**Kick-off: classroom drawing robot**

Schools and homes teaching children to program want a result they can see. We will make a small wheeled robot that drives over paper and draws with a felt pen, sold as a kit. Plan for 3,000 a year.

**Use**
- Commanded over WiFi. It must also follow a dark line and notice touches at its front corners.
- Speed at least 35 mm/s, in steps no coarser than 0.25 mm.
- Corners drawn sharp: the nib within 1 mm of its intended point.
- The nib clears the paper by at least 4 mm when not drawing.
- It takes our stock felt pen: 12 mm diameter, 145 mm long with its cap posted, 10 g.

**Limits**
- Fits a 150 x 150 mm storage tray in plan.
- At most 400 g, ready to draw.
- 6 V nominal supply, at most 3 W on average, four hours of steady driving on one set of household cells.
- Survives a child's hand: 30 N down on the top at front or rear, 20 N on any lower surface.
- Dry indoor use.
- Children build it without glue, soldering or tools of their own, and can take it apart.

**Cost**
- EUR 30 factory cost per kit, and no more than EUR 5,000 for tooling.

**Who makes it**
We are a small educational-products firm with 3D printers, a router, a laser cutter, an electronics bench and packing tables. Regular suppliers cover moulding, sheet metal, turned parts, rubber, circuit boards and catalogue components.

**Design reasoning**

Directions: x to the rear, y to the robot's right, z up from the paper. The origin is midway between the wheels.

**What the brief asks of the machine**

1. **Load cases.** I size the drive for the full 400 g, or 3.9 N. The structure must take 30 N at the top front, 30 N at the top rear and 20 N on a low deck. The pen adds only 0.1 N, so its problem is position, not strength.

**Keeping corners sharp**

2. **The pen stands midway between two driven wheels.** A pen 30 mm behind the axle would draw a 30 mm radius arc at every turn on the spot. On the centre it leaves a dot. The middle must therefore stay open, and motors, cells and boards go round it.

3. **Geared steppers, not DC motors.** DC gearmotors would need encoders and a control loop, which the EUR 30 aim discourages. With a 28BYJ-48 stepper the controller only counts the steps it sends: 32 x 64 = 2,048 a turn.

4. **Wheels of 81 mm.** At 60 deg/s they give 42 mm/s, and one step is 254.5 / 2,048 = 0.124 mm. A 60 mm wheel would reach only 31 mm/s.

5. **Drive force.** Each motor gives 0.03 N m, or 0.74 N at the rim, so 1.5 N for the pair. With an estimated 16% of the weight on a rear ball, drag is about 0.63 x 0.3 = 0.19 N, plus 0.1 N at the nib. The motor's own bush carries the wheel. If the wheels took a whole 30 N press, each shaft would see 15 N x 4 mm = 60 N mm, about 5 MPa in 5 mm brass.

**A frame without moulds or screws**

6. **Laser-cut 3 mm white-faced MDF.** Moulding would need cavities for at least 11 shapes, far beyond EUR 5,000. Printing 14 pieces for each of 3,000 kits would tie up the printers. Flat board needs no tooling and packs flat.

7. **Slots do the fastening.** Fixed slots are 2.91 mm for 3 mm board. Hooks and cross laps lock the pieces to each other. The base hooks into both sides, the rear base holds the covers' tails, and the front plate drops over sides and covers. A socket on the main board then passes through the front plate and stops it lifting.

8. **Width.** The sides stand 109 mm apart. Two 19 mm motor cans leave 71 mm between them for pen and servo. Wheels and covers outside bring the width to 130 mm, and the front plate's ends and the rear hooks to 136 mm.

**Lifting a pen without pressing it**

9. **The servo only lifts.** A pen fixed to the servo would press harder on every bump. Here a loose arm falls by its own weight, about 19 g with its pen, and the paper is the lower stop. When the horn lies level, the arm passes 3.5 mm above its hub.

10. **The arm rocks on an edge, not a pin.** A notch sits on the outer end of a slot in the base, 39 mm left of the pen. The horn first touches the arm 55 mm from that edge and ends 68 mm from it. With the horn upright the arm stands at 7.4 degrees and the nib is 5.3 mm up. A vertical slide would need two close guides and could jam under the off-centre push.

11. **Servo load.** At first contact the horn carries about 0.19 N x 39 / 55 = 0.13 N. On its 14 mm radius that is 2 N mm, against 60 N mm rated.

12. **Guides against nib play.** The two slots near the pivot are 3.25 mm wide and guide the arm from z = 31 to 53. Nib play fore and aft is 0.125 + 31 x 0.25 / 22 = 0.48 mm each way. The right-hand slots are looser, 3.4 and 4 mm, and only stop the arm swinging.

13. **An adjustable cradle.** Two V jaws, 29.4 mm apart, locate the pen. Two M3 x 10 screws push them rearward and a rubber ring pulls the pen forward into the jaws. Half a millimetre per turn brings the nib onto the axle line.

**Cells, boards and wires round an open middle**

14. **Four AA cells upright behind the pen.** Their holder measures 62 x 56 x 15.4 mm. Laid flat, it would put the rear edge at x = 79 and the length near 138 mm before any cover. It would also move 107 g some 20 mm back onto the ball. Upright, the cells still keep the tail down.

15. **A low shelf carries the holder.** The sides grip this rear base only behind x = 49.5, while the cells stand near x = 31. A tongue into the back plate supports its front edge. A snap-in ball castor sits at x = 50. Standing loose, the holder would fall out of an overturned robot, and its 107 g could land on a child. A flat rubber ring round holder and back plate therefore presses the two together with about 5 N. Friction on the plate alone gives 0.3 x 5 = 1.5 N against the holder's 1.05 N, and after 2.5 mm the holder's side walls would catch on the ring. Two ears on the back plate stop the ring from slipping up. It comes off by hand for a change of cells.

16. **Electronics on one upright board.** It presses onto two tongues of the base, with a sprung barb on each. It carries WiFi, motor drivers, a plug-in controller, two feeler switches and a plug-in line sensor. Current is 0.2 A for the motors and 0.13 A for the logic, so 0.33 A, or 2.0 W at 6 V. A 1.5 A resettable fuse in the holder protects leads and board.

17. **Cables stay on the frame.** Motor and servo leads loop round hooks on the back plate, which take up their spare length. The battery leads lie in a loop on the shelf so that the holder can lift out, and a slit grips them. No cable crosses a moving joint.

**Making**
- All 14 wooden pieces: laser-cut from one board thickness. Sharp inner corners are allowed, and nothing needs a second operation.
- Two circuit boards: etched and routed by a supplier and soldered by us, so children never solder.
- Bought: steppers, servo, controller, WiFi module, sensors, switches, connectors, holder, castor, screws and two rings.

**Building the kit**
1. Seat both motors on the base's prongs, hook on the left side and press in the servo.
2. Join the cradle to the arm, drive the screws and lower the arm into its slots.
3. Hook on the right side and push on the wheels.
4. Drop in the back plate, then slide in the rear base with its castor.
5. Hook on the covers and push down the front plate.
6. Press on the main board, then plug in controller, motors, servo and line sensor.
7. Stand the filled holder in its bay, hook its ring under the back plate's ears and pull it over the holder. Plug the holder in, fit the pen and its ring, and set the screws.

For service the holder's ring comes off and the holder lifts out, pushed up through a finger hole. The rest comes apart in reverse.

**Check against the brief**
- Tray: met, 119 x 136 mm within 150 x 150.
- Mass: met by estimate, 350 g of 400 g.
- Speed and step: met, 42 mm/s against 35 and 0.124 mm against 0.25.
- Nib within 1 mm: to be tested. Arm play is 0.48 mm fore and aft, or 0.86 mm on board 0.2 mm thin, but gear backlash and wheel slip add to it. The wheels have no tyres. Backlash must be measured and taken up by the firmware; slip would call for tyres.
- Nib lift: met, 5.3 mm against 4.
- Stock pen: met; the jaws are set for 12 mm, and its 145 mm stands free.
- Supply and power: met by estimate, 6 V and 2.0 W of 3 W.
- Four hours: to be tested. It takes 1.3 Ah of about 1.5 Ah in alkaline cells.
- WiFi, line following and corner touch: to be tested. The feelers miss a narrow obstacle in the middle.
- 30 N at the front: not yet shown. The nose tips until a toe on each side lands, 45 mm ahead of the axle and 2.5 mm below its rest height. The line sensor, 42 mm ahead, has then dropped 2.5 x 42 / 45 = 2.3 mm of its 3.4 mm. Without the toes it would land first, and its header might come close to yielding. The two toes share 30 x 41 / 45 = 27 N, which the board takes on edge. The strip over the front plate's window is 12 mm tall and bends at about 15 N x 48 mm / 72 mm³ = 10 MPa. Thin MDF is only sure of about 23 MPa, and a strip of 7.7 mm would see 24 MPa. The sum leaves out the window's sharp upper corner, 1.5 mm from the middle, which needs a radius and its own sum.
- 30 N at the rear: to be tested, once the path through shelf, ledges and back plate is worked out.
- 20 N on the lower surfaces: missed by estimate. Behind the cells the base is a strip 4.7 mm wide across a 65 mm bay: 10 N x 32.5 mm / 7.05 mm³ = 46 MPa, and still 23 MPa with rigid ends. It must be widened or propped.
- Dry indoor use: met; MDF suits nothing wetter.
- Assembly and taking apart: to be tested with children, since each wheel needs a push of about 36 N. The kit must hold a flat key for the two screws, which isn't in the model yet.
- Cost: not costed. Untooled board, catalogue motors and press fits serve both limits, but EUR 30 a kit and EUR 5,000 of tooling still have to be priced.
- 3,000 a year: not shown; laser and soldering hours per kit have to be worked out.

Trade-offs still open:
- Only crushed ribs hold the servo, and it runs below its 4.8 V on half-used cells. It must be proven at 4.2 V or give way to one rated for that.
- The screw threads are just 3 mm long in MDF. Each screw should hold about 80 N against its half of the ring's 6 N; wear is to be tested.
- Board of 3.2 mm can make the arm hang, so each batch needs its slots cut to the measured board.

design.py (build123d, millimetres) builds the pieces and their assembly, and ends with product, the parts list, where each made piece names the folder of its shop programs. Its other words: bodies: what moves as one, the first standing still; joins: how the copies of a body hold; joints: a tree, each at 0 in the pose drawn; holds_by: the pair that keeps a setting, or hand, or load; stops: copies that meet at the end of a range; followers: pushed along until they touch; rolls: how it runs on the floor; cables: drawn only; order: each copy with the way it comes from, and how far; show: about six seconds of the product at work; slack: loose by nature, but captive; along: threaded on before the wire is fixed; in_place: wound, tied or threaded where it sits; yearly: how many are made in a year; spec: the ratings, loads, sizes and flows of such a product; turn: leaves its place by turning; drives: what moves each axis; tools: tool points with their payload. Part 1 of 2:

FILE: design.py
"""Mirobot: a slot-together drawing robot. x points to the rear, y to the robot's right, z up."""
from math import acos, asin, atan2, cos, degrees, hypot, radians, sin

from build123d import *


# Board and fits
T = 3  # white-faced MDF
GRIP = 0.09  # fixed slots are this much tight
PINCH = 0.05  # the same for pins, plugs and leads
SLOT = T - GRIP
PLAY = 0.4  # running slots
GUIDE_FIT = 0.25  # the two slots beside the arm's pivot, which take the pen's twist
END_PLAY = 0.2  # along a tab
LOCATE = 0.05  # at the ends of the tab that lines a side up with the base

# 28BYJ-48 geared stepper
CAN_D, CAN_L = 28, 19
EAR_PITCH, EAR_D, EAR_HOLE, EAR_T = 35, 7, 4.2, 0.8
SHAFT_OFFSET, SHAFT_D, SHAFT_L = 8, 5, 10
FLATS, FLAT_L = 3, 6
BOSS_D, BOSS_L = 9, 1.5
BUSH_L = 5
CAN_WALL, CAN_SEAM, CRIMP = 0.6, 0.25, (1.4, 2.6)
LEAD_COVER_W, LEAD_COVER_DROP, LEAD_COVER_L = 14.6, 17, 16.5

# Chassis
WHEEL_D = 81
AXLE_Z = WHEEL_D / 2
INNER = 54.5  # centre to the inner face of a side
WHEEL_Y = INNER + SHAFT_L - FLAT_L
COVER_Y = WHEEL_Y + T + 0.5
BASE_MID = AXLE_Z - SHAFT_OFFSET
BASE_Z, BASE_TOP = BASE_MID - T / 2, BASE_MID + T / 2
REAR_Z = 11  # underside of the rear base
REAR_MID, REAR_TOP = REAR_Z + T / 2, REAR_Z + T
FRONT_X = -41.2  # middle of the front plate
ARM_X = -18.3  # middle of the pen arm
BACK_X = 21.7  # middle of the back plate
BACK_FACE = BACK_X + T / 2

# Wheel hub: two beams spring on the shaft's flats
HUB_D, HUB_WINDOW = 30.5, 8.8
HUB_GRIP = 0.2  # the beams are this much tight on the flats, so that they take up the scatter of cut and shaft
SLIT_W, SLIT_Y, SLIT_KNEE, SLIT_END = 0.5, 3.3, 3.6, 12.3

# Sides and covers share a dome and a nose
SKIRT_Z = 7.5
TOE_X, TOE_Z = (-45, -36), 2.5  # under the sides' front corners; a pressed nose lands on them
DOME_AT, DOME_R = (-3.5, 17), 63.5
NOSE_AT, NOSE_R = (8.5, 33), 60
SIDE_LAP_Z, COVER_LAP_Z = 58, 61  # floors of the laps with the front plate
REAR_LAP_X = 49.5
BOSS_HOLE_D = 9.5
SHAFT_HOLE_D = 6
ARM_SLOT_Z, ARM_SLOT_W = (36, 73.5), (T + GUIDE_FIT, 4)  # left, right
COVER_TIP, COVER_HEEL_X, COVER_SAG = (-47, 56.5), 46, 3
COVER_SLOT_X = (47, 56.7)

# Base
BASE_FRONT, BASE_REAR, BASE_NOSE = -44.2, 44.5, -52
HOOK_SLOT_X = (-49, -39.2)
HOOK_BACK, HOOK_TIP, HOOK_GAP, HOOK_OUT, HOOK_R = -41.3, -50.8, 3.8, 5.6, 3.5
TONGUE_Y, TONGUE_W, TONGUE_L = 30.7, 14, 3.8
FRONT_TAB_Y = (43.7, 49.4)
LATCH_W, LATCH_ROOT_X, LATCH_SLIT, LATCH_BARB, LATCH_LAND = 2, -27, 1, 0.7, 0.4  # the sprung outer edge of each tongue
WIFI_NOTCH = 3.6

# Seats and openings in the base
PRONG_W = 2.6
MOTOR_TAB_X, REAR_TAB_X = (21.3, 24.2), (32, 40)
PEN_BAY_X, PEN_BAY_HALF = (-34.3, -24, -16, 10), (10.6, 15.6, 13.8)
SIGHT = 1  # notches that mark the axle and the centre line
ARM_LEFT_SLOT, ARM_RIGHT_SLOT = (18.6, 39), (37.3, 51.3)
SERVO_HOLE_X, SERVO_HOLE_D = 8, 9
EAR_RIB_R, EAR_RIB_PITCH, EAR_RIB_BITE = 2, 4, 0.1  # ribs in the slot for the servo's ear, each this much tight
BAY_W, BAY_REAR, BAY_R = 65, 39.8, 6

# Rear base
REAR_EDGE, REAR_PRONG_X = 59, 39
REAR_HOOK_X, REAR_HOOK_GAP, REAR_HOOK_OUT, REAR_HOOK_R = (48.3, 58.2), 3.8, 6, 4
KEY_HALF, KEY_L, LEDGE = 17.5, 6, 3  # the tongue that the back plate's ledges carry
CASTOR_X = 50
FINGER_HOLE, FINGER_HOLE_D = (30, -14.6), 10  # to push the holder up

# Front plate, as seen from the front
FRONT_HALF, FRONT_TOP, FRONT_DIP = 68, 69, 67  # the dip leaves a strip of 12 over the window
FRONT_WAVE, FRONT_CORNER_R = 54, 9  # the dip runs out at FRONT_WAVE
FRONT_PRONG_Z, FRONT_EAR_Z = 50.5, 55
WINDOW_LOW, WINDOW_HIGH, WINDOW_STEP, WINDOW_R = 46.5, 55, 1.5, 7
SOCKET_SLOT = (33.4, 4.5)

# Back plate
BACK_HALF, BACK_HEAD_HALF, BACK_HEAD_H, BACK_FOOT_Z = 39, 43.3, 3, 3.5
RING_Z, RING_W, RING_T, RING_BEND = 37.5, 4, 1, 7  # the holder's ring, level with the finger gaps in the holder's side walls
RING_EAR_HALF, RING_EAR_Z = 34, (42, 45)
CABLE_HOOK_Z, CABLE_HOOK_H, CABLE_HOOK_L, BARB = 9.6, 3.4, 16, (2.5, 1.2)
LEAD_D, LEAD_GRIP_Y, LEAD_GRIP_Z = 1.3, -32.5, 22  # the battery's two wires, and the slit that grips them

# Pen arm, level, from the front: u runs to the robot's left
PIVOT_U = ARM_LEFT_SLOT[1]  # it rocks on the outer end of the base's left slot
LIFT_POSE, LIFT_STOP = 5.5, 9
ARM_END, ARM_WIDE_END = 56.5, 57.3
ARM_MID_Z = 32.5
BLOCK_HALF, BLOCK_H = 9.3, 39
BAND_SEAT, BAND_HOOK, BAND_HOOK_U, BAND_TAB_U = 10.6, 16.7, (12.2, 15), 12
ARM_TONGUE_U, ARM_TONGUE_Z = (19, 20), (28, 30.8)
ARM_NARROW_Z, ARM_NARROW_RAKE, ARM_NECK_U = (39.5, 53), 1.8, 34.5
ARM_WIDE_Z, ARM_BACK_SAG = (36.8, 61), 2
LEG_U, LEG_FOOT_U = 37.6, 47.5
LEG_R = PIVOT_U + ARM_RIGHT_SLOT[1] - 0.25  # the leg's outer edge is an arc about the pivot
LEG_BARB, LEG_BARB_ARC = 1.3, 1.2  # meets the base's underside at LIFT_STOP, before the arm leaves a slot
LEG_BARB_DIP = LIFT_STOP + degrees(asin(T / LEG_R))
LIFT_FLOAT = LEG_R * sin(radians(LEG_BARB_DIP - LIFT_POSE)) - T
ARCH_Z, ARCH_KNEE_U, ARCH_END_Z, ARCH_R = 47, 20, 45.4, 2

# Pen cradle
PEN_D = 12
JAW_PITCH = 29.4
JAW_VEE = -PEN_D / 2 / sin(radians(45))
JAW_TIP_X, JAW_TIP_HALF, JAW_HALF, JAW_SHOULDER_X = -0.5, 8.8, 6.3, -9
JAW_WEB_X, JAW_LEG_X, JAW_GAP = (-12.3, -9.5), -21.5, 6
SPINE_BACK, SPINE_H, SPINE_TONGUE_H, SPINE_TONGUE_X = -7, 39, 16, -23
SLIDE_FIT = 0.2
SCREW_D, SCREW_L, SCREW_AF, SCREW_HEAD, SCREW_POINT, SCREW_PILOT = 3, 10, 5.5, 2, 0.6, 2.5
BAND_CORD, BAND_BEND = 1.5, 1.3

# Felt pen with its cap posted
PEN_L, CAP_Z, PEN_TAIL_Z, PEN_TAIL_D = 144.5, 92, 120, 10.4
NIB_L, NIB_D, PEN_NOSE_Z = 6, 3, 14
CAP_TOP_D, CLIP_Z, CLIP_OUT, CLIP_W, CLIP_TURN = 6.8, (100, 138.5), 10, 3.6, -40

# SG90 servo: it stands on end, shaft low and forward
SERVO_L, SERVO_W, SERVO_H, SERVO_TOWER = 22.5, 12, 22.7, 4
SERVO_EARS, SERVO_EAR_AT, SERVO_EAR_T = 32, 15.9, 2.5
SERVO_SEAMS, SERVO_SEAM = (4.2, 19.2), 0.2
SERVO_X, SERVO_Y = 11.8, INNER - CAN_L - 0.1 - SERVO_W / 2
SERVO_Z = BASE_TOP + SERVO_W / 2
SPLINE_D, HORN_HUB_D, HORN_TIP_D, HORN_R, HORN_T, HORN_FACE = 4.8, 7, 4, 14, 1.6, 31
HORN_SWING = 90
HORN_POSE = degrees(asin((ARCH_Z - BASE_TOP - HORN_TIP_D / 2 + (PIVOT_U + SERVO_Y) * sin(radians(LIFT_POSE))
                          - (SERVO_Z - BASE_TOP) * cos(radians(LIFT_POSE))) / HORN_R)) - LIFT_POSE

# Main board, as seen from the rear: (y, z)
PCB_T = 1.6
PCB_REAR = BASE_FRONT  # it seats on the base's edge
PCB_X = PCB_REAR - PCB_T
PCB_HALF, PCB_STRIP_HALF = 43.8, 54
PCB_Z = (21.5, 30.6, 52.5)
PCB_CUTTER_R = 0.5
PIN_HOLE_D, PIN_TAIL = 1, 2.8
PIN_PITCH, PIN_W, SOCKET_H, HEADER_H, HEADER_POST = 2.54, 0.64, 8.5, 2.5, 6  # 0.1 inch headers
MODULE_AT, MODULE_ROWS, MODULE_PINS, MODULE_SIZE = (28, 43.3), 15.24, 12, (33, 18)  # Arduino Pro Mini
SERIAL_PINS, SERIAL_OUT = 6, 6  # its serial header
WIFI_AT, WIFI_SIZE, WIFI_CAN, WIFI_RIM = (-12.3, 42.4), (16, 24, 0.8), (12, 15, 2.3), 1.5  # ESP-12E
XH_PITCH, XH_W, XH_H, XH_WALL, XH_FLOOR, XH_MATED = 2.5, 5.75, 7, 0.8, 2, 9.8  # JST XH
STRIP_Z = 25.5
LEFT_MOTOR_Y, RIGHT_MOTOR_Y, BATTERY_SOCKET_Y, SERVO_HEADER_Y, SPARE_SOCKET_Y = -23.3, 19.5, -35.8, 32.5, 4
SERVO_PLUG_L = 14
POWER_AT = (-27.5, 43)  # upright between buzzer and WiFi module; a finger reaches its handle from above, behind the front plate
POWER_SIZE, POWER_THROW, POWER_KNOB, POWER_POCKET = (8.6, 4.4, 4.7), 2, (2, 2, 9), 2  # SS12D07
POWER_PITCH, POWER_LUGS = 2, 8.2
BUMP_Y, BUMP_Z, BUMP_SIZE = 47.4, 27, (12.8, 5.8, 6.5)
FEELER_L, FEELER_W, FEELER_T, FEELER_ANGLE, FEELER_PIN, FEELER_PIN_D = 24, 4, 0.3, 15, (-5, 6.9), 1.2

# Line sensor
# Pressed down, the nose lands on the sides' toes, with 1 mm left under the elements' front rims
LINE_Y, LINE_PADS_Z, LINE_SOCKET_BEND = 46, 23, 1
LINE_PIN_X = PCB_REAR + PIN_PITCH / 2
LINE_PCB_Z = LINE_PADS_Z - LINE_SOCKET_BEND - SOCKET_H - HEADER_H - PCB_T
LINE_PCB_X, LINE_PCB_W = (-2.5, 10.5), 15.4  # from the header
EYE_X, EYE_PITCH = 4.4, 7.6
EYE_SIZE, EYE_LEADS, EYE_LEAD, EYE_HOLE_D, EYE_WINDOW = (7, 7, 6), (2.8, 2.54), 0.45, 0.8, (2.4, 0.5)  # CNY70

# Holder for four AA cells, open to the rear
CELL_D, CELL_L, CELL_PITCH, TROUGH_D = 14.3, 50.3, 15, 14.6  # IEC LR6, 14.5 at most
HOLDER_W, HOLDER_H, HOLDER_D, HOLDER_WALL, HOLDER_BACK, HOLDER_R = 62, 56, 15.4, 1.4, 1, 5
HOLDER_SIDE, HOLDER_SCALLOP = 12, 14  # depth of the side walls, and the gap in them for a finger
HOLDER_X = BACK_FACE + 0.1
CELL_X = HOLDER_BACK + CELL_D / 2
EYELET_D, EYELET_HEAD_D, EYELET_HEAD = 3, 5, 0.3
EYELETS = [(0, 0), (3, 0), (0, 1), (1, 1)]  # trough, and 0 for the foot or 1 for the top
LINKS, FUSE_LINK = [(0, 1), (2, 1)], (1, 0)  # first trough of the pair, and end
FUSE_SIZE = (3.2, 6, 0.8)
TERMINALS = (0, 3)  # at the foot
CONTACT_T, CONTACT_W = 0.3, 7
CONTACT_Z = HOLDER_WALL - CONTACT_T
CONTACT_L = HOLDER_H - 2 * HOLDER_WALL - CELL_L

# Snap-in ball castor
BALL_D, CASTOR_D, CASTOR_LIP_Z, CASTOR_HOLE_D, CASTOR_STEM_L = 11, 15, 3, 10, 6
CASTOR_WALL, CASTOR_BARB, CASTOR_SLIT = 0.8, 0.35, 1.5

LOW, HIGH = (Align.CENTER, Align.CENTER, Align.MIN), (Align.CENTER, Align.CENTER, Align.MAX)


def span(x0, x1, y0, y1):
    """A rectangle between two x and two y."""
    return Pos((x0 + x1) / 2, (y0 + y1) / 2) * Rectangle(abs(x1 - x0), abs(y1 - y0), mode=Mode.PRIVATE)


def corners(sketch, *points):
    return [min(sketch.vertices(), key=lambda v: hypot(v.X - x, v.Y - y)) for x, y in points]


def row(count, pitch):
    return [(k - (count - 1) / 2) * pitch for k in range(count)]


# ---------------------------------------------------------------- laser-cut pieces, white face up

def make_base():
    notch_x, notch_y = CAN_D / 2 + 0.1, INNER - CAN_L - 0.1
    hook_front = HOOK_SLOT_X[0] + END_PLAY / 2
    ear_x, ear_half = SERVO_X - SERVO_EAR_AT - SERVO_EAR_T / 2, (SERVO_EAR_T + END_PLAY) / 2
    tongue_tip, tongue_in, tongue_out = BASE_FRONT - TONGUE_L, TONGUE_Y - TONGUE_W / 2, TONGUE_Y + TONGUE_W / 2
    catch, latch_in = PCB_X - END_PLAY / 2, tongue_out - LATCH_W
    with BuildPart() as base:
        with BuildSketch() as plan:
            add(span(BASE_FRONT, BASE_REAR, 0, INNER))
            add(span(BASE_NOSE, BASE_FRONT, PCB_HALF + PLAY, INNER))
            # Tongue for the main board; two slits free its outer edge, whose barb snaps over the board
            Polygon((BASE_FRONT, tongue_in), (BASE_FRONT, tongue_out), (catch, tongue_out), (catch, tongue_out + LATCH_BARB),
                    (catch - LATCH_LAND, tongue_out + LATCH_BARB), (tongue_tip, tongue_out - END_PLAY), (tongue_tip, tongue_in), align=None)
            add(span(tongue_tip, LATCH_ROOT_X, latch_in - LATCH_SLIT, latch_in), mode=Mode.SUBTRACT)
            add(span(BASE_FRONT, LATCH_ROOT_X, tongue_out, tongue_out + LATCH_SLIT), mode=Mode.SUBTRACT)
            fillet(corners(plan, (tongue_tip, tongue_in)), 1.2)
            # Front hook
            add(span(hook_front, HOOK_BACK, INNER, INNER + HOOK_OUT))
            add(span(HOOK_TIP, hook_front, INNER + HOOK_GAP, INNER + HOOK_OUT))
            fillet(corners(plan, (HOOK_BACK, INNER + HOOK_OUT)), HOOK_R)
            fillet(corners(plan, (HOOK_TIP, INNER + HOOK_OUT)), 0.8)
            # Seat of the stepper: notch for the can, relief for the ears, prongs through them
            add(span(-MOTOR_TAB_X[0], MOTOR_TAB_X[0], INNER - EAR_T, INNER), mode=Mode.SUBTRACT)
            add(span(-notch_x, notch_x, notch_y, INNER), mode=Mode.SUBTRACT)
            for s in (-1, 1):
                add(span(s * (EAR_PITCH - PRONG_W) / 2, s * (EAR_PITCH + PRONG_W) / 2, INNER - EAR_T, INNER + T))
                add(span(s * MOTOR_TAB_X[0], s * MOTOR_TAB_X[1], INNER, INNER + T))
            add(span(*REAR_TAB_X, INNER, INNER + T))
            add(span(FRONT_X - SLOT / 2, FRONT_X + SLOT / 2, FRONT_TAB_Y[0] - END_PLAY / 2, FRONT_TAB_Y[1] + END_PLAY / 2), mode=Mode.SUBTRACT)
            mirror(about=Plane.XZ)
            # Room for the WiFi module
            add(span(BASE_FRONT, BASE_FRONT + WIFI_NOTCH, -tongue_in, 0), mode=Mode.SUBTRACT)
            # Opening for the pen and its cradle
            (x0, x1, x2, x3), (y0, y1, y2) = PEN_BAY_X, PEN_BAY_HALF
            with BuildLine():
                Polyline((0, y2), (x2, y1), (x1, y1), (x1, y0), (x0, y0), (x0, -y0), (x1, -y0), (x1, -y1), (x2, -y1), (0, -y2))
                ThreePointArc((0, -y2), (x3, 0), (0, y2))
            make_face(mode=Mode.SUBTRACT)
            with Locations((0, y2), (0, -y2), (x3, 0)):
                RegularPolygon(SIGHT, 4, mode=Mode.SUBTRACT)
            # Battery bay and the back plate's slot
            add(span(BACK_X - SLOT / 2, BACK_X + SLOT / 2, -BACK_HALF - END_PLAY / 2, BACK_HALF + END_PLAY / 2), mode=Mode.SUBTRACT)
            add(span(BACK_X, BAY_REAR, -BAY_W / 2, BAY_W / 2), mode=Mode.SUBTRACT)
            fillet(corners(plan, (BAY_REAR, BAY_W / 2), (BAY_REAR, -BAY_W / 2)), BAY_R)
            # Slots for the arm's tongue and leg
            add(span(ARM_X - (T + GUIDE_FIT) / 2, ARM_X + (T + GUIDE_FIT) / 2, -ARM_LEFT_SLOT[0], -ARM_LEFT_SLOT[1]), mode=Mode.SUBTRACT)
            add(span(ARM_X - (T + PLAY) / 2, ARM_X + (T + PLAY) / 2, *ARM_RIGHT_SLOT), mode=Mode.SUBTRACT)
            # Slot for the SG90's ear, with two pairs of ribs that crush on it; hole for its lead
            add(span(ear_x - ear_half, ear_x + ear_half, SERVO_Y - SERVO_W / 2, notch_y), mode=Mode.SUBTRACT)
            with Locations((ear_x, SERVO_Y)), GridLocations(SERVO_EAR_T + 2 * (EAR_RIB_R - EAR_RIB_BITE), 2 * EAR_RIB_PITCH, 2, 2):
                Circle(EAR_RIB_R)
            with Locations((SERVO_HOLE_X, SERVO_Y)):
                Circle(SERVO_HOLE_D / 2, mode=Mode.SUBTRACT)
        extrude(amount=T)
    return base.part


def shell_outline(lap_z):
    """Dome, nose and the lap for the front plate, as seen from the robot's left."""
    with BuildSketch(mode=Mode.PRIVATE) as outline:
        with Locations(DOME_AT):
            Circle(DOME_R)
        with Locations(NOSE_AT):
            Circle(NOSE_R, mode=Mode.INTERSECT)
        add(span(-2 * DOME_R, 2 * DOME_R, SKIRT_Z, 2 * DOME_R), mode=Mode.INTERSECT)
        add(span(FRONT_X - SLOT / 2, FRONT_X + SLOT / 2, lap_z, 2 * DOME_R), mode=Mode.SUBTRACT)
    return outline.sketch


def side_plate(arm_slot_w):
    """As seen from the robot's left."""
    prong_x = (EAR_PITCH - PRONG_W) / 2
    tabs = [(-MOTOR_TAB_X[1], -prong_x, END_PLAY), (prong_x, MOTOR_TAB_X[1], END_PLAY), (*REAR_TAB_X, LOCATE)]
    outline = shell_outline(SIDE_LAP_Z)
    with BuildPart() as side:
        with BuildSketch():
            add(outline)
            add(span(*TOE_X, TOE_Z, SKIRT_Z))
            for x0, x1 in [HOOK_SLOT_X] + [(x0 - play, x1 + play) for x0, x1, play in tabs]:
                add(span(x0, x1, BASE_MID - SLOT / 2, BASE_MID + SLOT / 2), mode=Mode.SUBTRACT)
            add(span(REAR_LAP_X, DOME_R, REAR_MID - SLOT / 2, REAR_MID + SLOT / 2), mode=Mode.SUBTRACT)
            add(span(ARM_X - arm_slot_w / 2, ARM_X + arm_slot_w / 2, *ARM_SLOT_Z), mode=Mode.SUBTRACT)
            with Locations((0, AXLE_Z)):
                Circle(BOSS_HOLE_D / 2, mode=Mode.SUBTRACT)  # 28BYJ-48 boss
        extrude(amount=T)
    return side.part


def make_left_side():
    return side_plate(ARM_SLOT_W[0])


def make_right_side():
    plate = side_plate(ARM_SLOT_W[1])
    with BuildPart() as side:
        mirror(plate, about=Plane.YZ)
    return side.part


def make_left_cover():
    outline = shell_outline(COVER_LAP_Z)
    heel = (COVER_HEEL_X, SKIRT_Z)
    with BuildPart() as cover:
        with BuildSketch():
            add(outline)
            with BuildLine():
                SagittaArc(COVER_TIP, heel, -COVER_SAG)
                Polyline(heel, (COVER_HEEL_X, 0), (-DOME_R, 0), (-DOME_R, COVER_TIP[1]), COVER_TIP)
            make_face(mode=Mode.SUBTRACT)
            add(span(*COVER_SLOT_X, REAR_MID - SLOT / 2, REAR_MID + SLOT / 2), mode=Mode.SUBTRACT)
            with Locations((0, AXLE_Z)):
                Circle(SHAFT_HOLE_D / 2, mode=Mode.SUBTRACT)
        extrude(amount=T)
    return cover.part


def make_right_cover():
    left = make_left_cover()
    with BuildPart() as cover:
        mirror(left, about=Plane.YZ)
    return cover.part


def make_wheel():
    flat, shaft, slit = (FLATS - HUB_GRIP) / 2, (SHAFT_D - GRIP) / 2, SLIT_W / 2
    with BuildPart() as wheel:
        with BuildSketch():
            Circle(WHEEL_D / 2)
        extrude(amount=T)
        with BuildSketch():  # windows behind the beams
            Circle(HUB_D / 2)
            Rectangle(HUB_D, 2 * HUB_WINDOW, mode=Mode.SUBTRACT)
        extrude(amount=T, mode=Mode.SUBTRACT)
        with BuildSketch():  # slot for the 28BYJ-48 shaft, and the slits that free the beams
            Polygon((0, 0), (shaft, 0), (shaft, flat - SLIT_W), (SLIT_KNEE + slit, SLIT_Y - slit), (SLIT_END, SLIT_Y - slit),
                    (SLIT_END, SLIT_Y + slit), (SLIT_KNEE, SLIT_Y + slit), (shaft - slit, flat), (0, flat), align=None)
            mirror(about=Plane.XZ)
            mirror(about=Plane.YZ)
        extrude(amount=T, mode=Mode.SUBTRACT)
    return wheel.part


def make_rear_base():
    side_mid, hook_rear = INNER + T / 2, COVER_SLOT_X[1] - END_PLAY / 2
    with BuildPart() as rear:
        with BuildSketch() as plan:
            add(span(BACK_FACE, REAR_EDGE, 0, side_mid))
            add(span(REAR_PRONG_X, REAR_EDGE, side_mid, COVER_Y))
            add(span(BACK_FACE, REAR_LAP_X, side_mid - SLOT / 2, side_mid + SLOT / 2), mode=Mode.SUBTRACT)
            # Hook for the cover
            add(span(REAR_HOOK_X[0], hook_rear, COVER_Y, COVER_Y + REAR_HOOK_OUT))
            add(span(hook_rear, REAR_HOOK_X[1], COVER_Y + REAR_HOOK_GAP, COVER_Y + REAR_HOOK_OUT))
            fillet(corners(plan, (REAR_HOOK_X[0], COVER_Y + REAR_HOOK_OUT)), REAR_HOOK_R)
            fillet(corners(plan, (REAR_HOOK_X[1], COVER_Y + REAR_HOOK_OUT)), 0.8)
            # Tongue through the back plate, which carries the shelf's front edge
            add(span(BACK_FACE - KEY_L, BACK_FACE, 0, KEY_HALF))
            chamfer(corners(plan, (BACK_FACE - KEY_L, KEY_HALF)), 1)
            mirror(about=Plane.XZ)
            with Locations((CASTOR_X, 0)):
                Circle(CASTOR_HOLE_D / 2, mode=Mode.SUBTRACT)
            with Locations(FINGER_HOLE):
                Circle(FINGER_HOLE_D / 2, mode=Mode.SUBTRACT)
        extrude(amount=T)
    return rear.part


def make_front_plate():
    side_mid, cover_mid = INNER + T / 2, COVER_Y + T / 2
    bend = (FRONT_WAVE / 2, (FRONT_TOP + FRONT_DIP) / 2)
    with BuildPart() as plate:
        with BuildSketch() as face:
            with BuildLine():
                dip = TangentArc((0, FRONT_DIP), bend, tangent=(1, 0))
                TangentArc(bend, (FRONT_WAVE, FRONT_TOP), tangent=dip % 1)
                Polyline((FRONT_WAVE, FRONT_TOP), (FRONT_HALF, FRONT_TOP), (FRONT_HALF, FRONT_EAR_Z), (cover_mid, FRONT_EAR_Z),
                         (cover_mid, FRONT_PRONG_Z), (side_mid, FRONT_PRONG_Z), (side_mid, BASE_TOP), (0, BASE_TOP), (0, FRONT_DIP))
            make_face()
            fillet(corners(face, (FRONT_HALF, FRONT_TOP)), FRONT_CORNER_R)
            add(span(side_mid - SLOT / 2, side_mid + SLOT / 2, 0, SIDE_LAP_Z), mode=Mode.SUBTRACT)
            add(span(cover_mid - SLOT / 2, cover_mid + SLOT / 2, 0, COVER_LAP_Z), mode=Mode.SUBTRACT)
            add(span(*FRONT_TAB_Y, BASE_Z, BASE_TOP))
            # Lead-ins on the prongs and the tab
            chamfer(corners(face, (side_mid + SLOT / 2, FRONT_PRONG_Z), (cover_mid - SLOT / 2, FRONT_PRONG_Z), (cover_mid + SLOT / 2, FRONT_EAR_Z),
                            (FRONT_TAB_Y[0], BASE_Z), (FRONT_TAB_Y[1], BASE_Z)), 0.6)
            mirror(about=Plane.YZ)
            # Window for the board's parts, slot for the module's upper socket
            add(span(-FRONT_TAB_Y[0], FRONT_TAB_Y[0], BASE_Z, WINDOW_LOW), mode=Mode.SUBTRACT)
            add(span(WINDOW_STEP, FRONT_TAB_Y[0], BASE_Z, WINDOW_HIGH), mode=Mode.SUBTRACT)
            fillet(corners(face, (FRONT_TAB_Y[0], WINDOW_HIGH)), WINDOW_R)
            with Locations((-MODULE_AT[0], MODULE_AT[1] + MODULE_ROWS / 2)):
                Rectangle(*SOCKET_SLOT, mode=Mode.SUBTRACT)
        extrude(amount=T)
    return plate.part


def make_back_plate():
    notch, hook_floor, grip = KEY_HALF + END_PLAY / 2, CABLE_HOOK_Z - CABLE_HOOK_H / 2, (LEAD_D - PINCH) / 2
    with BuildPart() as plate:
        with BuildSketch() as face:
            add(span(0, BACK_HALF, BACK_FOOT_Z, BASE_TOP))
            add(span(0, BACK_HEAD_HALF, BASE_TOP, BASE_TOP + BACK_HEAD_H))
            # Seat for the holder's ring, with an ear over each end
            add(span(0, HOLDER_W / 2, BASE_TOP + BACK_HEAD_H, RING_EAR_Z[1]))
            add(span(0, RING_EAR_HALF, *RING_EAR_Z))
            # Slot for the rear base's tongue; the cables pass between the ledges under it
            add(span(0, notch, REAR_MID - SLOT / 2, REAR_MID + SLOT / 2), mode=Mode.SUBTRACT)
            add(span(0, notch - LEDGE, BACK_FOOT_Z, REAR_MID), mode=Mode.SUBTRACT)
            chamfer(corners(face, (notch - LEDGE, BACK_FOOT_Z), (BACK_HALF, BACK_FOOT_Z)), 1)
            # Cable hook with its barb
            add(span(BACK_HALF - CABLE_HOOK_L, BACK_HALF, hook_floor, hook_floor + CABLE_HOOK_H), mode=Mode.SUBTRACT)
            add(span(BACK_HALF - BARB[0], BACK_HALF, hook_floor, hook_floor + BARB[1]))
            mirror(about=Plane.YZ)
            # Slit that grips the battery's wires
            add(span(-LEAD_GRIP_Y - LEAD_D - END_PLAY, BACK_HALF, LEAD_GRIP_Z - grip, LEAD_GRIP_Z + grip), mode=Mode.SUBTRACT)
            chamfer(corners(face, (BACK_HALF, LEAD_GRIP_Z - grip), (BACK_HALF, LEAD_GRIP_Z + grip)), 0.6)
        extrude(amount=T)
    return plate.part


def from_pivot(r, dip):
    """The arm's point at r from its pivot, dip degrees below level."""
    return PIVOT_U - r * cos(radians(dip)), BASE_TOP - r * sin(radians(dip))


def make_pen_arm():
    top, foot = ARM_MID_Z + BLOCK_H / 2, ARM_MID_Z - BLOCK_H / 2
    seat_up, seat_down = ARM_MID_Z + BAND_SEAT, ARM_MID_Z - BAND_SEAT
    hook_up, hook_down = ARM_MID_Z + BAND_HOOK, ARM_MID_Z - BAND_HOOK
    hook_in, hook_out = BAND_HOOK_U
    saddle = BASE_TOP + PLAY
    leg_top, leg_low = from_pivot(LEG_R, degrees(asin((BASE_TOP - ARM_WIDE_Z[0]) / LEG_R))), from_pivot(LEG_R, LEG_BARB_DIP)
    with BuildPart() as arm:
        with BuildSketch() as face:
            with BuildLine():
                Polyline((-ARM_WIDE_END, ARM_WIDE_Z[1]), (-ARM_WIDE_END, ARM_WIDE_Z[0]), leg_top)  # wide end
                ThreePointArc(leg_top, from_pivot(LEG_R, 0), leg_low)  # leg
                Polyline(
                    leg_low, from_pivot(LEG_R + LEG_BARB, LEG_BARB_DIP), from_pivot(LEG_R + LEG_BARB, LEG_BARB_DIP + LEG_BARB_ARC),  # barb
                    (-LEG_FOOT_U, foot), (-LEG_U, foot),
                    (-LEG_U, ARCH_Z), (-ARCH_KNEE_U, ARCH_Z), (-BLOCK_HALF, ARCH_END_Z),  # arch over the horn
                    (-BLOCK_HALF, seat_up), (-BAND_TAB_U, seat_up), (-BAND_TAB_U, seat_down), (-BLOCK_HALF, seat_down),  # tab for the band
                    (-BLOCK_HALF, foot), (BLOCK_HALF, foot),
                    (BLOCK_HALF, seat_down), (hook_in, seat_down), (hook_in, hook_down), (hook_out, hook_down),  # lower hook
                    (hook_out, saddle), (ARM_TONGUE_U[0], saddle), (ARM_TONGUE_U[1], ARM_TONGUE_Z[0]), (PIVOT_U, ARM_TONGUE_Z[1]),  # tongue
                    (PIVOT_U, BASE_TOP),  # the notch on which it rocks
                    (ARM_END, ARM_NARROW_Z[0]), (ARM_END - ARM_NARROW_RAKE, ARM_NARROW_Z[1]), (ARM_NECK_U, seat_up),  # narrow end
                    (hook_out, seat_up), (hook_out, hook_up), (hook_in, hook_up), (hook_in, seat_up), (BLOCK_HALF, seat_up),  # upper hook
                    (BLOCK_HALF, top))
                SagittaArc((BLOCK_HALF, top), (-ARM_WIDE_END, ARM_WIDE_Z[1]), ARM_BACK_SAG)
            make_face()
            fillet(corners(face, (-LEG_U, ARCH_Z)), ARCH_R)
            fillet(corners(face, (-LEG_U, foot), (-BLOCK_HALF, foot), (BLOCK_HALF, foot)), 1)
            with Locations((0, ARM_MID_Z)):
                Rectangle(T + SLIDE_FIT, SPINE_TONGUE_H + END_PLAY, mode=Mode.SUBTRACT)
            # Slots for the jaws' legs, and between them a pilot hole in which the M3 screw forms its thread
            with Locations(*[(0, ARM_MID_Z + z) for z in row(2, JAW_PITCH)]):
                Circle(SCREW_PILOT / 2, mode=Mode.SUBTRACT)
                with GridLocations(JAW_HALF + JAW_GAP / 2, 0, 2, 1):
                    Rectangle(JAW_HALF - JAW_GAP / 2 + SLIDE_FIT, T + SLIDE_FIT, mode=Mode.SUBTRACT)
        extrude(amount=T)
    return arm.part


def make_cradle_jaw():
    """The pen's axis is the origin."""
    with BuildPart() as jaw:
        with BuildSketch() as face:
            Polygon((JAW_VEE, 0), (JAW_TIP_X, JAW_TIP_X - JAW_VEE), (JAW_TIP_X, JAW_TIP_HALF), (JAW_SHOULDER_X, JAW_HALF),
                    (JAW_LEG_X, JAW_HALF), (JAW_LEG_X, JAW_GAP / 2), (JAW_WEB_X[0], JAW_GAP / 2), (JAW_WEB_X[0], 0), align=None)
            chamfer(corners(face, (JAW_LEG_X, JAW_HALF)), 0.6)
            mirror(about=Plane.XZ)
            add(span(JAW_WEB_X[1], 0, -SLOT / 2, SLOT / 2), mode=Mode.SUBTRACT)
        extrude(amount=T)
    return jaw.part


def make_cradle_spine():
    with BuildPart() as spine:
        with BuildSketch() as face:
            add(span(JAW_WEB_X[0], SPINE_BACK, -SPINE_H / 2, SPINE_H / 2))
            add(span(SPINE_TONGUE_X, SPINE_BACK, -SPINE_TONGUE_H / 2, SPINE_TONGUE_H / 2))
            chamfer(corners(face, (SPINE_TONGUE_X, SPINE_TONGUE_H / 2), (SPINE_TONGUE_X, -SPINE_TONGUE_H / 2)), 0.6)
            for z in row(2, JAW_PITCH):
                add(span(*JAW_WEB_X, z - SLOT / 2, z + SLOT / 2), mode=Mode.SUBTRACT)
        extrude(amount=T)
    return spine.part


# ---------------------------------------------------------------- circuit boards, bare

def power_pins():
    """Along the switch: its three terminals from the upper one down, then the two lugs of its frame."""
    return [*row(3, -POWER_PITCH), *row(2, -POWER_LUGS)]


def make_main_board():
    slot_l, relief = TONGUE_W + END_PLAY, 2 * PCB_CUTTER_R * sin(radians(45))
    with BuildPart() as board:
        with BuildSketch() as face:
            add(span(-PCB_STRIP_HALF, PCB_STRIP_HALF, PCB_Z[0], PCB_Z[1]))
            add(span(-PCB_HALF, PCB_HALF, PCB_Z[1], PCB_Z[2]))
            fillet(corners(face, (-PCB_HALF, PCB_Z[1]), (PCB_HALF, PCB_Z[1])), 0.5)
            fillet(corners(face, *[(s * y, z) for s in (-1, 1) for y, z in ((PCB_HALF, PCB_Z[2]), (PCB_STRIP_HALF, PCB_Z[0]), (PCB_STRIP_HALF, PCB_Z[1]))]), 1)
            with Locations((-TONGUE_Y, BASE_MID), (TONGUE_Y, BASE_MID)):
                Rectangle(slot_l, SLOT, mode=Mode.SUBTRACT)
                with GridLocations(slot_l - relief, SLOT - relief, 2, 2):  # the router clears the corners
                    Circle(PCB_CUTTER_R, mode=Mode.SUBTRACT)
            # Holes for the pins of the switch, the module's sockets and the headers
            with Locations(*[(POWER_AT[0], POWER_AT[1] + z) for z in power_pins()]):
                Circle(PIN_HOLE_D / 2, mode=Mode.SUBTRACT)
            with Locations(MODULE_AT), GridLocations(PIN_PITCH, MODULE_ROWS, MODULE_PINS, 2):
                Circle(PIN_HOLE_D / 2, mode=Mode.SUBTRACT)
            for at, ways in (((SERVO_HEADER_Y, STRIP_Z), 3), ((SPARE_SOCKET_Y, STRIP_Z), 4), ((LINE_Y, LINE_PADS_Z), 4)):
                with Locations(at), GridLocations(PIN_PITCH, 0, ways, 1):
                    Circle(PIN_HOLE_D / 2, mode=Mode.SUBTRACT)
        extrude(amount=PCB_T)
    return board.part


def make_line_board():
    with BuildPart() as board:
        with BuildSketch() as face:
            add(span(*LINE_PCB_X, -LINE_PCB_W / 2, LINE_PCB_W / 2))
            fillet(face.vertices(), 1)
            with GridLocations(0, PIN_PITCH, 1, 4):
                Circle(PIN_HOLE_D / 2, mode=Mode.SUBTRACT)
            with Locations(*[(EYE_X, y) for y in row(2, EYE_PITCH)]), GridLocations(*EYE_LEADS, 2, 2):
                Circle(EYE_HOLE_D / 2, mode=Mode.SUBTRACT)  # leads of the CNY70
        extrude(amount=PCB_T)
    return board.part


# ---------------------------------------------------------------- bought units

def make_stepper():
    """Face on z = 0, shaft toward +z and offset toward +y."""
    with BuildPart() as can:
        with Locations((0, 0, -CAN_L)):
            Cylinder(CAN_D / 2, CAN_L, align=LOW)
        fillet(can.edges().sort_by(Axis.Z)[0], 0.8)
        with BuildSketch():
            SlotCenterToCenter(EAR_PITCH, EAR_D)
            with GridLocations(EAR_PITCH, 0, 2, 1):
                Circle(EAR_HOLE / 2, mode=Mode.SUBTRACT)
        extrude(amount=-EAR_T)
        with BuildSketch():  # ends of the gear pins
            with Locations((0, 1), (-3, -3.5), (3.5, -3), (6, 2.5)):
                Circle(0.7)
        extrude(amount=-0.3, mode=Mode.SUBTRACT)
        with BuildSketch():  # seam between can and face plate, and the four crimps over it
            Circle(CAN_D / 2 - CAN_WALL)
            Circle(CAN_D / 2 - CAN_WALL - CAN_SEAM, mode=Mode.SUBTRACT)
            Rectangle(CAN_D, EAR_D, mode=Mode.SUBTRACT)
            with PolarLocations((CAN_D - CRIMP[0]) / 2, 4, start_angle=45):
                Rectangle(*CRIMP)
        extrude(amount=-CAN_SEAM, mode=Mode.SUBTRACT)
        with Locations((0, SHAFT_OFFSET, 0)):
            Cylinder(BOSS_D / 2, BOSS_L, align=LOW)
        with Locations((0, SHAFT_OFFSET, -BUSH_L)):
            Cylinder(SHAFT_D / 2 + 0.03, BUSH_L + BOSS_L, align=LOW, mode=Mode.SUBTRACT)
    return can.part


def make_stepper_lead_cover():
    with BuildPart() as cover:
        with BuildSketch() as face:
            add(span(-LEAD_COVER_W / 2, LEAD_COVER_W / 2, -LEAD_COVER_DROP, 0))
            fillet(face.vertices().group_by(Axis.Y)[0], 1)
            Circle(CAN_D / 2, mode=Mode.SUBTRACT)
        extrude(amount=-LEAD_COVER_L)
    return cover.part


def make_stepper_shaft():
    with BuildPart() as shaft:
        with Locations((0, 0, -BUSH_L)):
            Cylinder(SHAFT_D / 2, BUSH_L + SHAFT_L, align=LOW)
        chamfer(shaft.edges().sort_by(Axis.Z)[-1], 0.4)
        with BuildSketch(Plane.XY.offset(SHAFT_L)):
            with GridLocations(0, FLATS + SHAFT_D, 1, 2):
                Rectangle(SHAFT_D, SHAFT_D)
        extrude(amount=-FLAT_L, mode=Mode.SUBTRACT)
    return shaft.part


def make_servo():
    """Bottom on z = 0, shaft along +z at the origin, the case toward +y."""
    middle = (SERVO_L - SERVO_W) / 2
    with BuildPart() as case:
        with BuildSketch():
            with Locations((0, middle)):
                RectangleRounded(SERVO_W, SERVO_L, 0.8)
        extrude(amount=SERVO_H)
        with BuildSketch(*[Plane.XY.offset(z) for z in SERVO_SEAMS]):  # seams of the bottom cover and the gear cover
            with Locations((0, middle)):
                Rectangle(SERVO_W, SERVO_L)
                RectangleRounded(SERVO_W - 2 * SERVO_SEAM, SERVO_L - 2 * SERVO_SEAM, 0.8, mode=Mode.SUBTRACT)
        extrude(amount=SERVO_SEAM, mode=Mode.SUBTRACT)
        with BuildSketch(Plane.XY.offset(SERVO_EAR_AT)):
            with Locations((0, middle)):
                RectangleRounded(SERVO_W, SERVO_EARS, 0.8)
            for s in (-1, 1):
                with Locations((0, middle + s * (SERVO_EARS / 2 - 2.2))):
                    Circle(1, mode=Mode.SUBTRACT)
                with Locations((0, middle + s * (SERVO_EARS / 2 - 1))):
                    Rectangle(1.1, 2, mode=Mode.SUBTRACT)
        extrude(amount=SERVO_EAR_T)
        with BuildSketch(Plane.XY.offset(SERVO_H)):
            Circle(SERVO_W / 2 - 0.2)
            with Locations((0, SERVO_W / 2)):
                Circle(2.7)
        extrude(amount=SERVO_TOWER)
        with Locations((0, 0, SERVO_H - 2)):
            Cylinder(SPLINE_D / 2 + 0.03, SERVO_TOWER + 2, align=LOW, mode=Mode.SUBTRACT)
    return case.part


def make_servo_horn():
    """Output shaft with its single horn along +x."""
    with BuildPart() as horn:
        with Locations((0, 0, SERVO_H - 2)):
            Cylinder(SPLINE_D / 2, HORN_FACE - SERVO_H + 2, align=LOW)
        with BuildSketch(Plane.XY.offset(HORN_FACE)):
            Circle(HORN_HUB_D / 2)
        extrude(amount=SERVO_H + SERVO_TOWER + 0.3 - HORN_FACE)
        with BuildSketch(Plane.XY.offset(HORN_FACE)):
            Polygon((0, -3), (HORN_R, -HORN_TIP_D / 2), (HORN_R, HORN_TIP_D / 2), (0, 3), align=None)
            with Locations((HORN_R, 0)):
                Circle(HORN_TIP_D / 2)
            with Locations(*[(HORN_R - 2 * k, 0) for k in range(5)]):
                Circle(0.5, mode=Mode.SUBTRACT)
        extrude(amount=-HORN_T)
        with Locations((0, 0, HORN_FACE - 1)):
            Cylinder(SPLINE_D / 2 - 0.2, 1, align=LOW, mode=Mode.SUBTRACT)
    return horn.part


def make_pin_socket(ways):
    with BuildPart() as socket:
        Box(ways * PIN_PITCH, PIN_PITCH, SOCKET_H, align=LOW)
        with BuildSketch(Plane.XY.offset(SOCKET_H)):
            with GridLocations(PIN_PITCH, 0, ways, 1):
                Rectangle(PIN_W - PINCH, PIN_W - PINCH)
        extrude(amount=-6.5, mode=Mode.SUBTRACT)
        with GridLocations(PIN_PITCH, 0, ways, 1):
            Box(PIN_W, PIN_W, PIN_TAIL, align=HIGH)
    return socket.part


def make_line_socket():
    """Its tails pass through the board at z = 0, and its mouth looks toward -y."""
    with BuildPart() as socket:
        with Locations((0, -LINE_SOCKET_BEND - SOCKET_H / 2, 0)):
            Box(4 * PIN_PITCH, SOCKET_H, PIN_PITCH, align=LOW)
        with GridLocations(PIN_PITCH, 0, 4, 1):
            with Locations((0, -LINE_SOCKET_BEND - SOCKET_H, PIN_PITCH / 2)):
                Box(PIN_W - PINCH, 2 * HEADER_POST + 1, PIN_W - PINCH, mode=Mode.SUBTRACT)
            with Locations((0, 0, (PIN_PITCH + PIN_W) / 2)):
                Box(PIN_W, PIN_W, (PIN_PITCH + PIN_W) / 2 + PIN_TAIL, align=HIGH)
                Box(PIN_W, LINE_SOCKET_BEND, PIN_W, align=(Align.CENTER, Align.MAX, Align.MAX))
    return socket.part


def make_pin_header(ways):
    with BuildPart() as header:
        Box(ways * PIN_PITCH, PIN_PITCH, HEADER_H, align=LOW)
        with Locations((0, 0, -PIN_TAIL)), GridLocations(PIN_PITCH, 0, ways, 1):
            Box(PIN_W, PIN_W, PIN_TAIL + HEADER_H + HEADER_POST, align=LOW)
    return header.part


def make_wifi_module():
    """Antenna toward +y."""
    with BuildPart() as module:
        Box(*WIFI_SIZE, align=LOW)
    return module.part


def make_wifi_shield():
    with BuildPart() as shield:
        with Locations((0, WIFI_RIM + (WIFI_CAN[1] - WIFI_SIZE[1]) / 2, WIFI_SIZE[2])):
            Box(*WIFI_CAN, align=LOW)
        fillet(shield.edges().group_by(Axis.Z)[-1], 0.3)
    return shield.part


def make_module():
    """Arduino Pro Mini, pins toward -z; its header strips end on z = 0."""
    with BuildPart() as module:
        with Locations((0, 0, HEADER_H)):
            Box(*MODULE_SIZE, PCB_T, align=LOW)
        with GridLocations(0, MODULE_ROWS, 1, 2):
            Box(MODULE_PINS * PIN_PITCH, PIN_PITCH, HEADER_H, align=LOW)
        with BuildSketch(Plane.XY.offset(-6)):
            with GridLocations(PIN_PITCH, MODULE_ROWS, MODULE_PINS, 2):
                Rectangle(PIN_W, PIN_W)
        extrude(amount=6 + HEADER_H + PCB_T + 1)
        with BuildSketch(Plane.XY.offset(HEADER_H + PCB_T)):  # processor, reset button, regulator, capacitors
            with Locations((-2, 0)):
                Rectangle(7, 7, rotation=45)
            with Locations((-12, 0)):
                Rectangle(4, 5)
            with Locations((9, 0)):
                Rectangle(3, 1.6)
            with Locations((9, 3.5), (9, -3.5)):
                Rectangle(3.2, 1.6)
        extrude(amount=1.2)
        with Locations(((MODULE_SIZE[0] - PIN_PITCH) / 2, 0, HEADER_H + PCB_T)):  # right-angle serial header
            Box(PIN_PITCH, SERIAL_PINS * PIN_PITCH - PIN_W, HEADER_H, align=LOW)
        with BuildSketch(Plane.YZ.offset(MODULE_SIZE[0] / 2)):
            with Locations((0, 1.5 * HEADER_H + PCB_T)), GridLocations(PIN_PITCH, 0, SERIAL_PINS, 1):
                Rectangle(PIN_W, PIN_W)
        extrude(amount=SERIAL_OUT)
    return module.part


def xh_length(ways):
    return (ways - 1) * XH_PITCH + 4.9


def make_xh_socket(ways):
    with BuildPart() as socket:
        Box(xh_length(ways), XH_W, XH_H, align=LOW)
        with BuildSketch(Plane.XY.offset(XH_FLOOR)):
            Rectangle(xh_length(ways) - 2 * XH_WALL - PINCH, XH_W - 2 * XH_WALL)
            with Locations(*[(x, -XH_W / 2) for x in row(2, (ways - 1) * XH_PITCH)]):  # keyways
                Rectangle(1.2, 2 * XH_WALL)
        extrude(amount=XH_H, mode=Mode.SUBTRACT)
    return socket.part


def make_xh_plug(ways):
    with BuildPart() as plug:
        with BuildSketch(Plane.XY.offset(XH_FLOOR)):
            Rectangle(xh_length(ways) - 2 * XH_WALL, XH_W - 2 * XH_WALL)
            with Locations(*[(x, (XH_WALL - XH_W) / 2) for x in row(2, (ways - 1) * XH_PITCH)]):  # keys
                Rectangle(1, XH_WALL)
        extrude(amount=XH_MATED - XH_FLOOR)
        with Locations((0, 0, XH_MATED - 1)):
            Box(xh_length(ways), XH_W - 2 * XH_WALL, 1, align=LOW)
    return plug.part


def make_servo_plug():
    with BuildPart() as plug:
        Box(3 * PIN_PITCH, PIN_PITCH, SERVO_PLUG_L, align=LOW)
        with GridLocations(PIN_PITCH, 0, 3, 1):
            Box(PIN_W - PINCH, PIN_W - PINCH, 6.5, align=LOW, mode=Mode.SUBTRACT)
    return plug.part


def make_power_switch():
    with BuildPart() as switch:
        Box(*POWER_SIZE, align=LOW)
        with Locations((0, 0, POWER_SIZE[2])):
            Box(POWER_KNOB[0] + POWER_THROW, POWER_KNOB[1] + 0.06, POWER_POCKET, align=HIGH, mode=Mode.SUBTRACT)
        with Locations(*[(x, 0) for x in power_pins()]):
            Box(0.4, PIN_W, PIN_TAIL, align=HIGH)
    return switch.part


def make_power_slider():
    with BuildPart() as slider:
        Box(*POWER_KNOB[:2], POWER_POCKET + POWER_KNOB[2], align=LOW)
    return slider.part


def make_bump_switch():
    """Seat on z = 0; the feeler's pin lies along y and the feeler points toward +x."""
    length, width, height = BUMP_SIZE
    with BuildPart() as switch:
        Box(length, width, height, align=LOW)
        with Locations((FEELER_PIN[0], 0, height)):
            Box(2.8, width, 1.4, align=LOW)
        with Locations((FEELER_PIN[0], 0, height - 0.4)):
            Box(2.8, FEELER_W + 0.1, 1.8, align=LOW, mode=Mode.SUBTRACT)
        with Locations((FEELER_PIN[0], 0, FEELER_PIN[1])):
            Cylinder(FEELER_PIN_D / 2 + 0.03, width, rotation=(90, 0, 0), mode=Mode.SUBTRACT)
        with GridLocations(6.5, 0, 2, 1):  # mounting holes
            with Locations((0, 0, 1.6)):
                Cylinder(1, width, rotation=(90, 0, 0), mode=Mode.SUBTRACT)
    return switch.part


def make_feeler():
    with BuildPart() as feeler:
        Cylinder(FEELER_PIN_D / 2, BUMP_SIZE[1], rotation=(90, 0, 0))
        Box(FEELER_L, FEELER_W, FEELER_T, align=(Align.MIN, Align.CENTER, Align.CENTER))
    return feeler.part


def make_line_eye():
    """Seat on z = 0;"""
    with BuildPart() as eye:
        Box(*EYE_SIZE, align=HIGH)
        with Locations((0, 0, -EYE_SIZE[2])), GridLocations(EYE_LEADS[0], 0, 2, 1):
            Cylinder(EYE_WINDOW[0] / 2, EYE_WINDOW[1], align=LOW, mode=Mode.SUBTRACT)
        with GridLocations(*EYE_LEADS, 2, 2):
            Box(EYE_LEAD, EYE_LEAD, PIN_TAIL, align=LOW)
    return eye.part

def make_holder():
    """Back on x = 0, foot on z = 0."""
    inside, across_cells = HOLDER_H - 2 * HOLDER_WALL, 3 * CELL_PITCH + TROUGH_D
    trough_x = HOLDER_BACK + TROUGH_D / 2
    with BuildPart() as holder:
        with BuildSketch() as plan:
            add(span(0, HOLDER_D, -HOLDER_W / 2, HOLDER_W / 2))
            fillet(plan.vertices().group_by(Axis.X)[-1], HOLDER_R)
            fillet(plan.vertices().group_by(Axis.X)[0], 1)
        extrude(amount=HOLDER_H)
        with BuildSketch(Plane.XY.offset(HOLDER_WALL)):  # four troughs
            with Locations(*[(trough_x, y) for y in row(4, CELL_PITCH)]):
                Circle(TROUGH_D / 2)
            add(span(trough_x, HOLDER_D, -across_cells / 2, across_cells / 2))
            add(span(HOLDER_SIDE, HOLDER_D, -HOLDER_W / 2, HOLDER_W / 2))
        extrude(amount=inside, mode=Mode.SUBTRACT)
        with Locations((HOLDER_D, 0, HOLDER_H / 2)):  # finger gaps in the side walls
            Box(2 * (HOLDER_D - trough_x), HOLDER_W, HOLDER_SCALLOP, mode=Mode.SUBTRACT)
        for k, end in EYELETS:
            with Locations((CELL_X, row(4, CELL_PITCH)[k], end * HOLDER_H)):
                Cylinder(EYELET_D / 2, 2 * HOLDER_WALL, mode=Mode.SUBTRACT)
                Cylinder(EYELET_HEAD_D / 2 + 0.5, 2 * EYELET_HEAD, mode=Mode.SUBTRACT)
                with Locations((0, 0, (1 - 2 * end) * CONTACT_Z)):
                    Cylinder(EYELET_HEAD_D / 2, 2 * EYELET_HEAD, mode=Mode.SUBTRACT)
        for k, end, reach in [(k, 0, 0) for k in TERMINALS] + [(k + 0.5, end, CELL_PITCH) for k, end in (*LINKS, FUSE_LINK)]:  # seats of the contacts
            with BuildSketch(Plane.XY.offset(end * HOLDER_H + (1 - 2 * end) * CONTACT_Z)):
                with Locations((CELL_X, (k - 1.5) * CELL_PITCH)):
                    SlotOverall(CONTACT_W + reach + 1, CONTACT_W, rotation=90)
            extrude(amount=(1 - 2 * end) * CONTACT_T, mode=Mode.SUBTRACT)
        with Locations((HOLDER_D, 0, HOLDER_H)):  # notch in the upper wall
            Box(HOLDER_D + 2, 2, HOLDER_WALL, mode=Mode.SUBTRACT)
    return holder.part


def make_eyelet():
    with BuildPart() as eyelet:
        with Locations((0, 0, 0), (0, 0, CONTACT_Z - EYELET_HEAD)):
            Cylinder(EYELET_HEAD_D / 2, EYELET_HEAD, align=LOW)
        Cylinder(EYELET_D / 2, CONTACT_Z, align=LOW)
        Cylinder(EYELET_D / 2 - 0.4, CONTACT_Z, align=LOW, mode=Mode.SUBTRACT)
    return eyelet.part


def make_contact(reach, sprung):
    """A terminal, or with reach a link from one cell to the next."""
    with BuildPart() as contact:
        with BuildSketch():
            SlotOverall(CONTACT_W + reach + 1, CONTACT_W, rotation=90)
        extrude(amount=CONTACT_T)
        if sprung:  # conical coil at its fitted length
            with Locations((0, reach / 2, CONTACT_T)):
                Cone(CONTACT_W / 2 - 0.2, 2.4, CONTACT_L, align=LOW)
                Cone(CONTACT_W / 2 - 0.9, 1.7, CONTACT_L, align=LOW, mode=Mode.SUBTRACT)
    return contact.part


def make_holder_fuse():
    """The middle link is a resettable fuse, so that terminals, leads and plug all lie behind it."""
    link = make_contact(CELL_PITCH, True)
    with BuildPart() as fuse:
        add(link)
        with Locations(((CONTACT_W - FUSE_SIZE[0]) / 2, 0, CONTACT_T)):
            Box(*FUSE_SIZE, align=LOW)
    return fuse.part


def make_holder_ring():
    """The flat ring as stretched round back plate, holder and cells; x and y are the robot's."""
    front, rear, half = BACK_X - T / 2, HOLDER_X + CELL_X + CELL_D / 2, HOLDER_W / 2
    with BuildPart() as ring:
        for grow, mode in ((RING_T, Mode.ADD), (0, Mode.SUBTRACT)):
            with BuildSketch() as plan:
                add(span(front - grow, rear + grow, -half - grow, half + grow))
                fillet(corners(plan, (rear + grow, half + grow), (rear + grow, -half - grow)), RING_BEND + grow)
            extrude(amount=RING_W, mode=mode)
    return ring.part


def make_cell():
    with BuildPart() as cell:
        Cylinder(CELL_D / 2, CELL_L - 1.2, align=LOW)
        chamfer(cell.edges().filter_by(GeomType.CIRCLE), 0.4)
        Cylinder(2.55, CELL_L, align=LOW)
    return cell.part


def make_castor():
    """The floor is z = 0. Four barbed fingers snap through the rear base."""
    stem, barb = (CASTOR_HOLE_D - END_PLAY) / 2, CASTOR_HOLE_D / 2 + CASTOR_BARB
    catch, top = REAR_TOP + END_PLAY, REAR_Z + CASTOR_STEM_L
    with BuildPart() as castor:
        with Locations((0, 0, CASTOR_LIP_Z)):
            Cylinder(CASTOR_D / 2, REAR_Z - CASTOR_LIP_Z, align=LOW)
        fillet(castor.edges().sort_by(Axis.Z)[0], 2.2)
        with BuildSketch(Plane.XZ):
            Polygon((0, REAR_Z), (stem, REAR_Z), (stem, catch), (barb, catch), (barb, catch + 0.5), (stem - 0.3, top), (0, top), align=None)
        revolve(axis=Axis.Z)
        with BuildSketch(Plane.XY.offset(REAR_Z)):
            Rectangle(CASTOR_D, CASTOR_SLIT)
            Rectangle(CASTOR_SLIT, CASTOR_D)
        extrude(amount=CASTOR_STEM_L, mode=Mode.SUBTRACT)
        with Locations((0, 0, BALL_D / 2)):
            Cylinder(stem - CASTOR_WALL, top, align=LOW, mode=Mode.SUBTRACT)
            Sphere(BALL_D / 2 + 0.04, mode=Mode.SUBTRACT)
    return castor.part


def make_ball():
    with BuildPart() as ball:
        Sphere(BALL_D / 2)
    return ball.part


def make_screw():
    with BuildPart() as screw:
        with Locations((0, 0, -SCREW_L)):
            Cylinder(SCREW_D / 2, SCREW_L, align=LOW)
        chamfer(screw.edges().sort_by(Axis.Z)[0], SCREW_POINT)
        with BuildSketch():
            RegularPolygon(SCREW_AF / 2, 6, major_radius=False)
        extrude(amount=SCREW_HEAD)
    return screw.part


def make_band():
    """The ring as stretched: two strands round the pen, joined down the front of the arm."""
    r = BAND_CORD / 2
    wrap, high = PEN_D / 2 + r - 0.03, BAND_SEAT + r
    post = Vector(ARM_X - T / 2 - r - 0.2, BLOCK_HALF + r + 0.9)
    touch = atan2(post.Y, post.X) - acos(wrap / post.length)
    on_pen = Vector(wrap * cos(touch), wrap * sin(touch))
    knee = post + (on_pen - post).normalized() * BAND_BEND
    with BuildPart() as band:
        with BuildLine() as path:
            for s in (-1, 1):
                Line((post.X, s * post.Y, BAND_BEND - high), (post.X, s * post.Y, high - BAND_BEND))
                for z in (-1, 1):
                    TangentArc((post.X, s * post.Y, z * (high - BAND_BEND)), (knee.X, s * knee.Y, z * high), tangent=(0, 0, z))
                    Line((knee.X, s * knee.Y, z * high), (on_pen.X, s * on_pen.Y, z * high))
                ThreePointArc((on_pen.X, -on_pen.Y, s * high), (wrap, 0, s * high), (on_pen.X, on_pen.Y, s * high))
        loop = path.wire()
        with BuildSketch(Plane(loop @ 0, z_dir=loop % 0)):
            Circle(r)
        sweep(path=loop)
    return band.part


def make_pen():
    """Tip at the origin."""
    with BuildPart() as pen:
        with BuildSketch(Plane.XZ):
            Polygon((0, 0), (0.4, 0), (NIB_D / 2, NIB_L - 2), (NIB_D / 2, NIB_L), (NIB_D / 2 + 1, NIB_L), (PEN_D / 2 - 1.5, PEN_NOSE_Z - 1),
                    (PEN_D / 2, PEN_NOSE_Z), (PEN_D / 2, CAP_Z), (PEN_TAIL_D / 2, CAP_Z), (PEN_TAIL_D / 2, PEN_TAIL_Z), (0, PEN_TAIL_Z), align=None)
        revolve(axis=Axis.Z)
    return pen.part
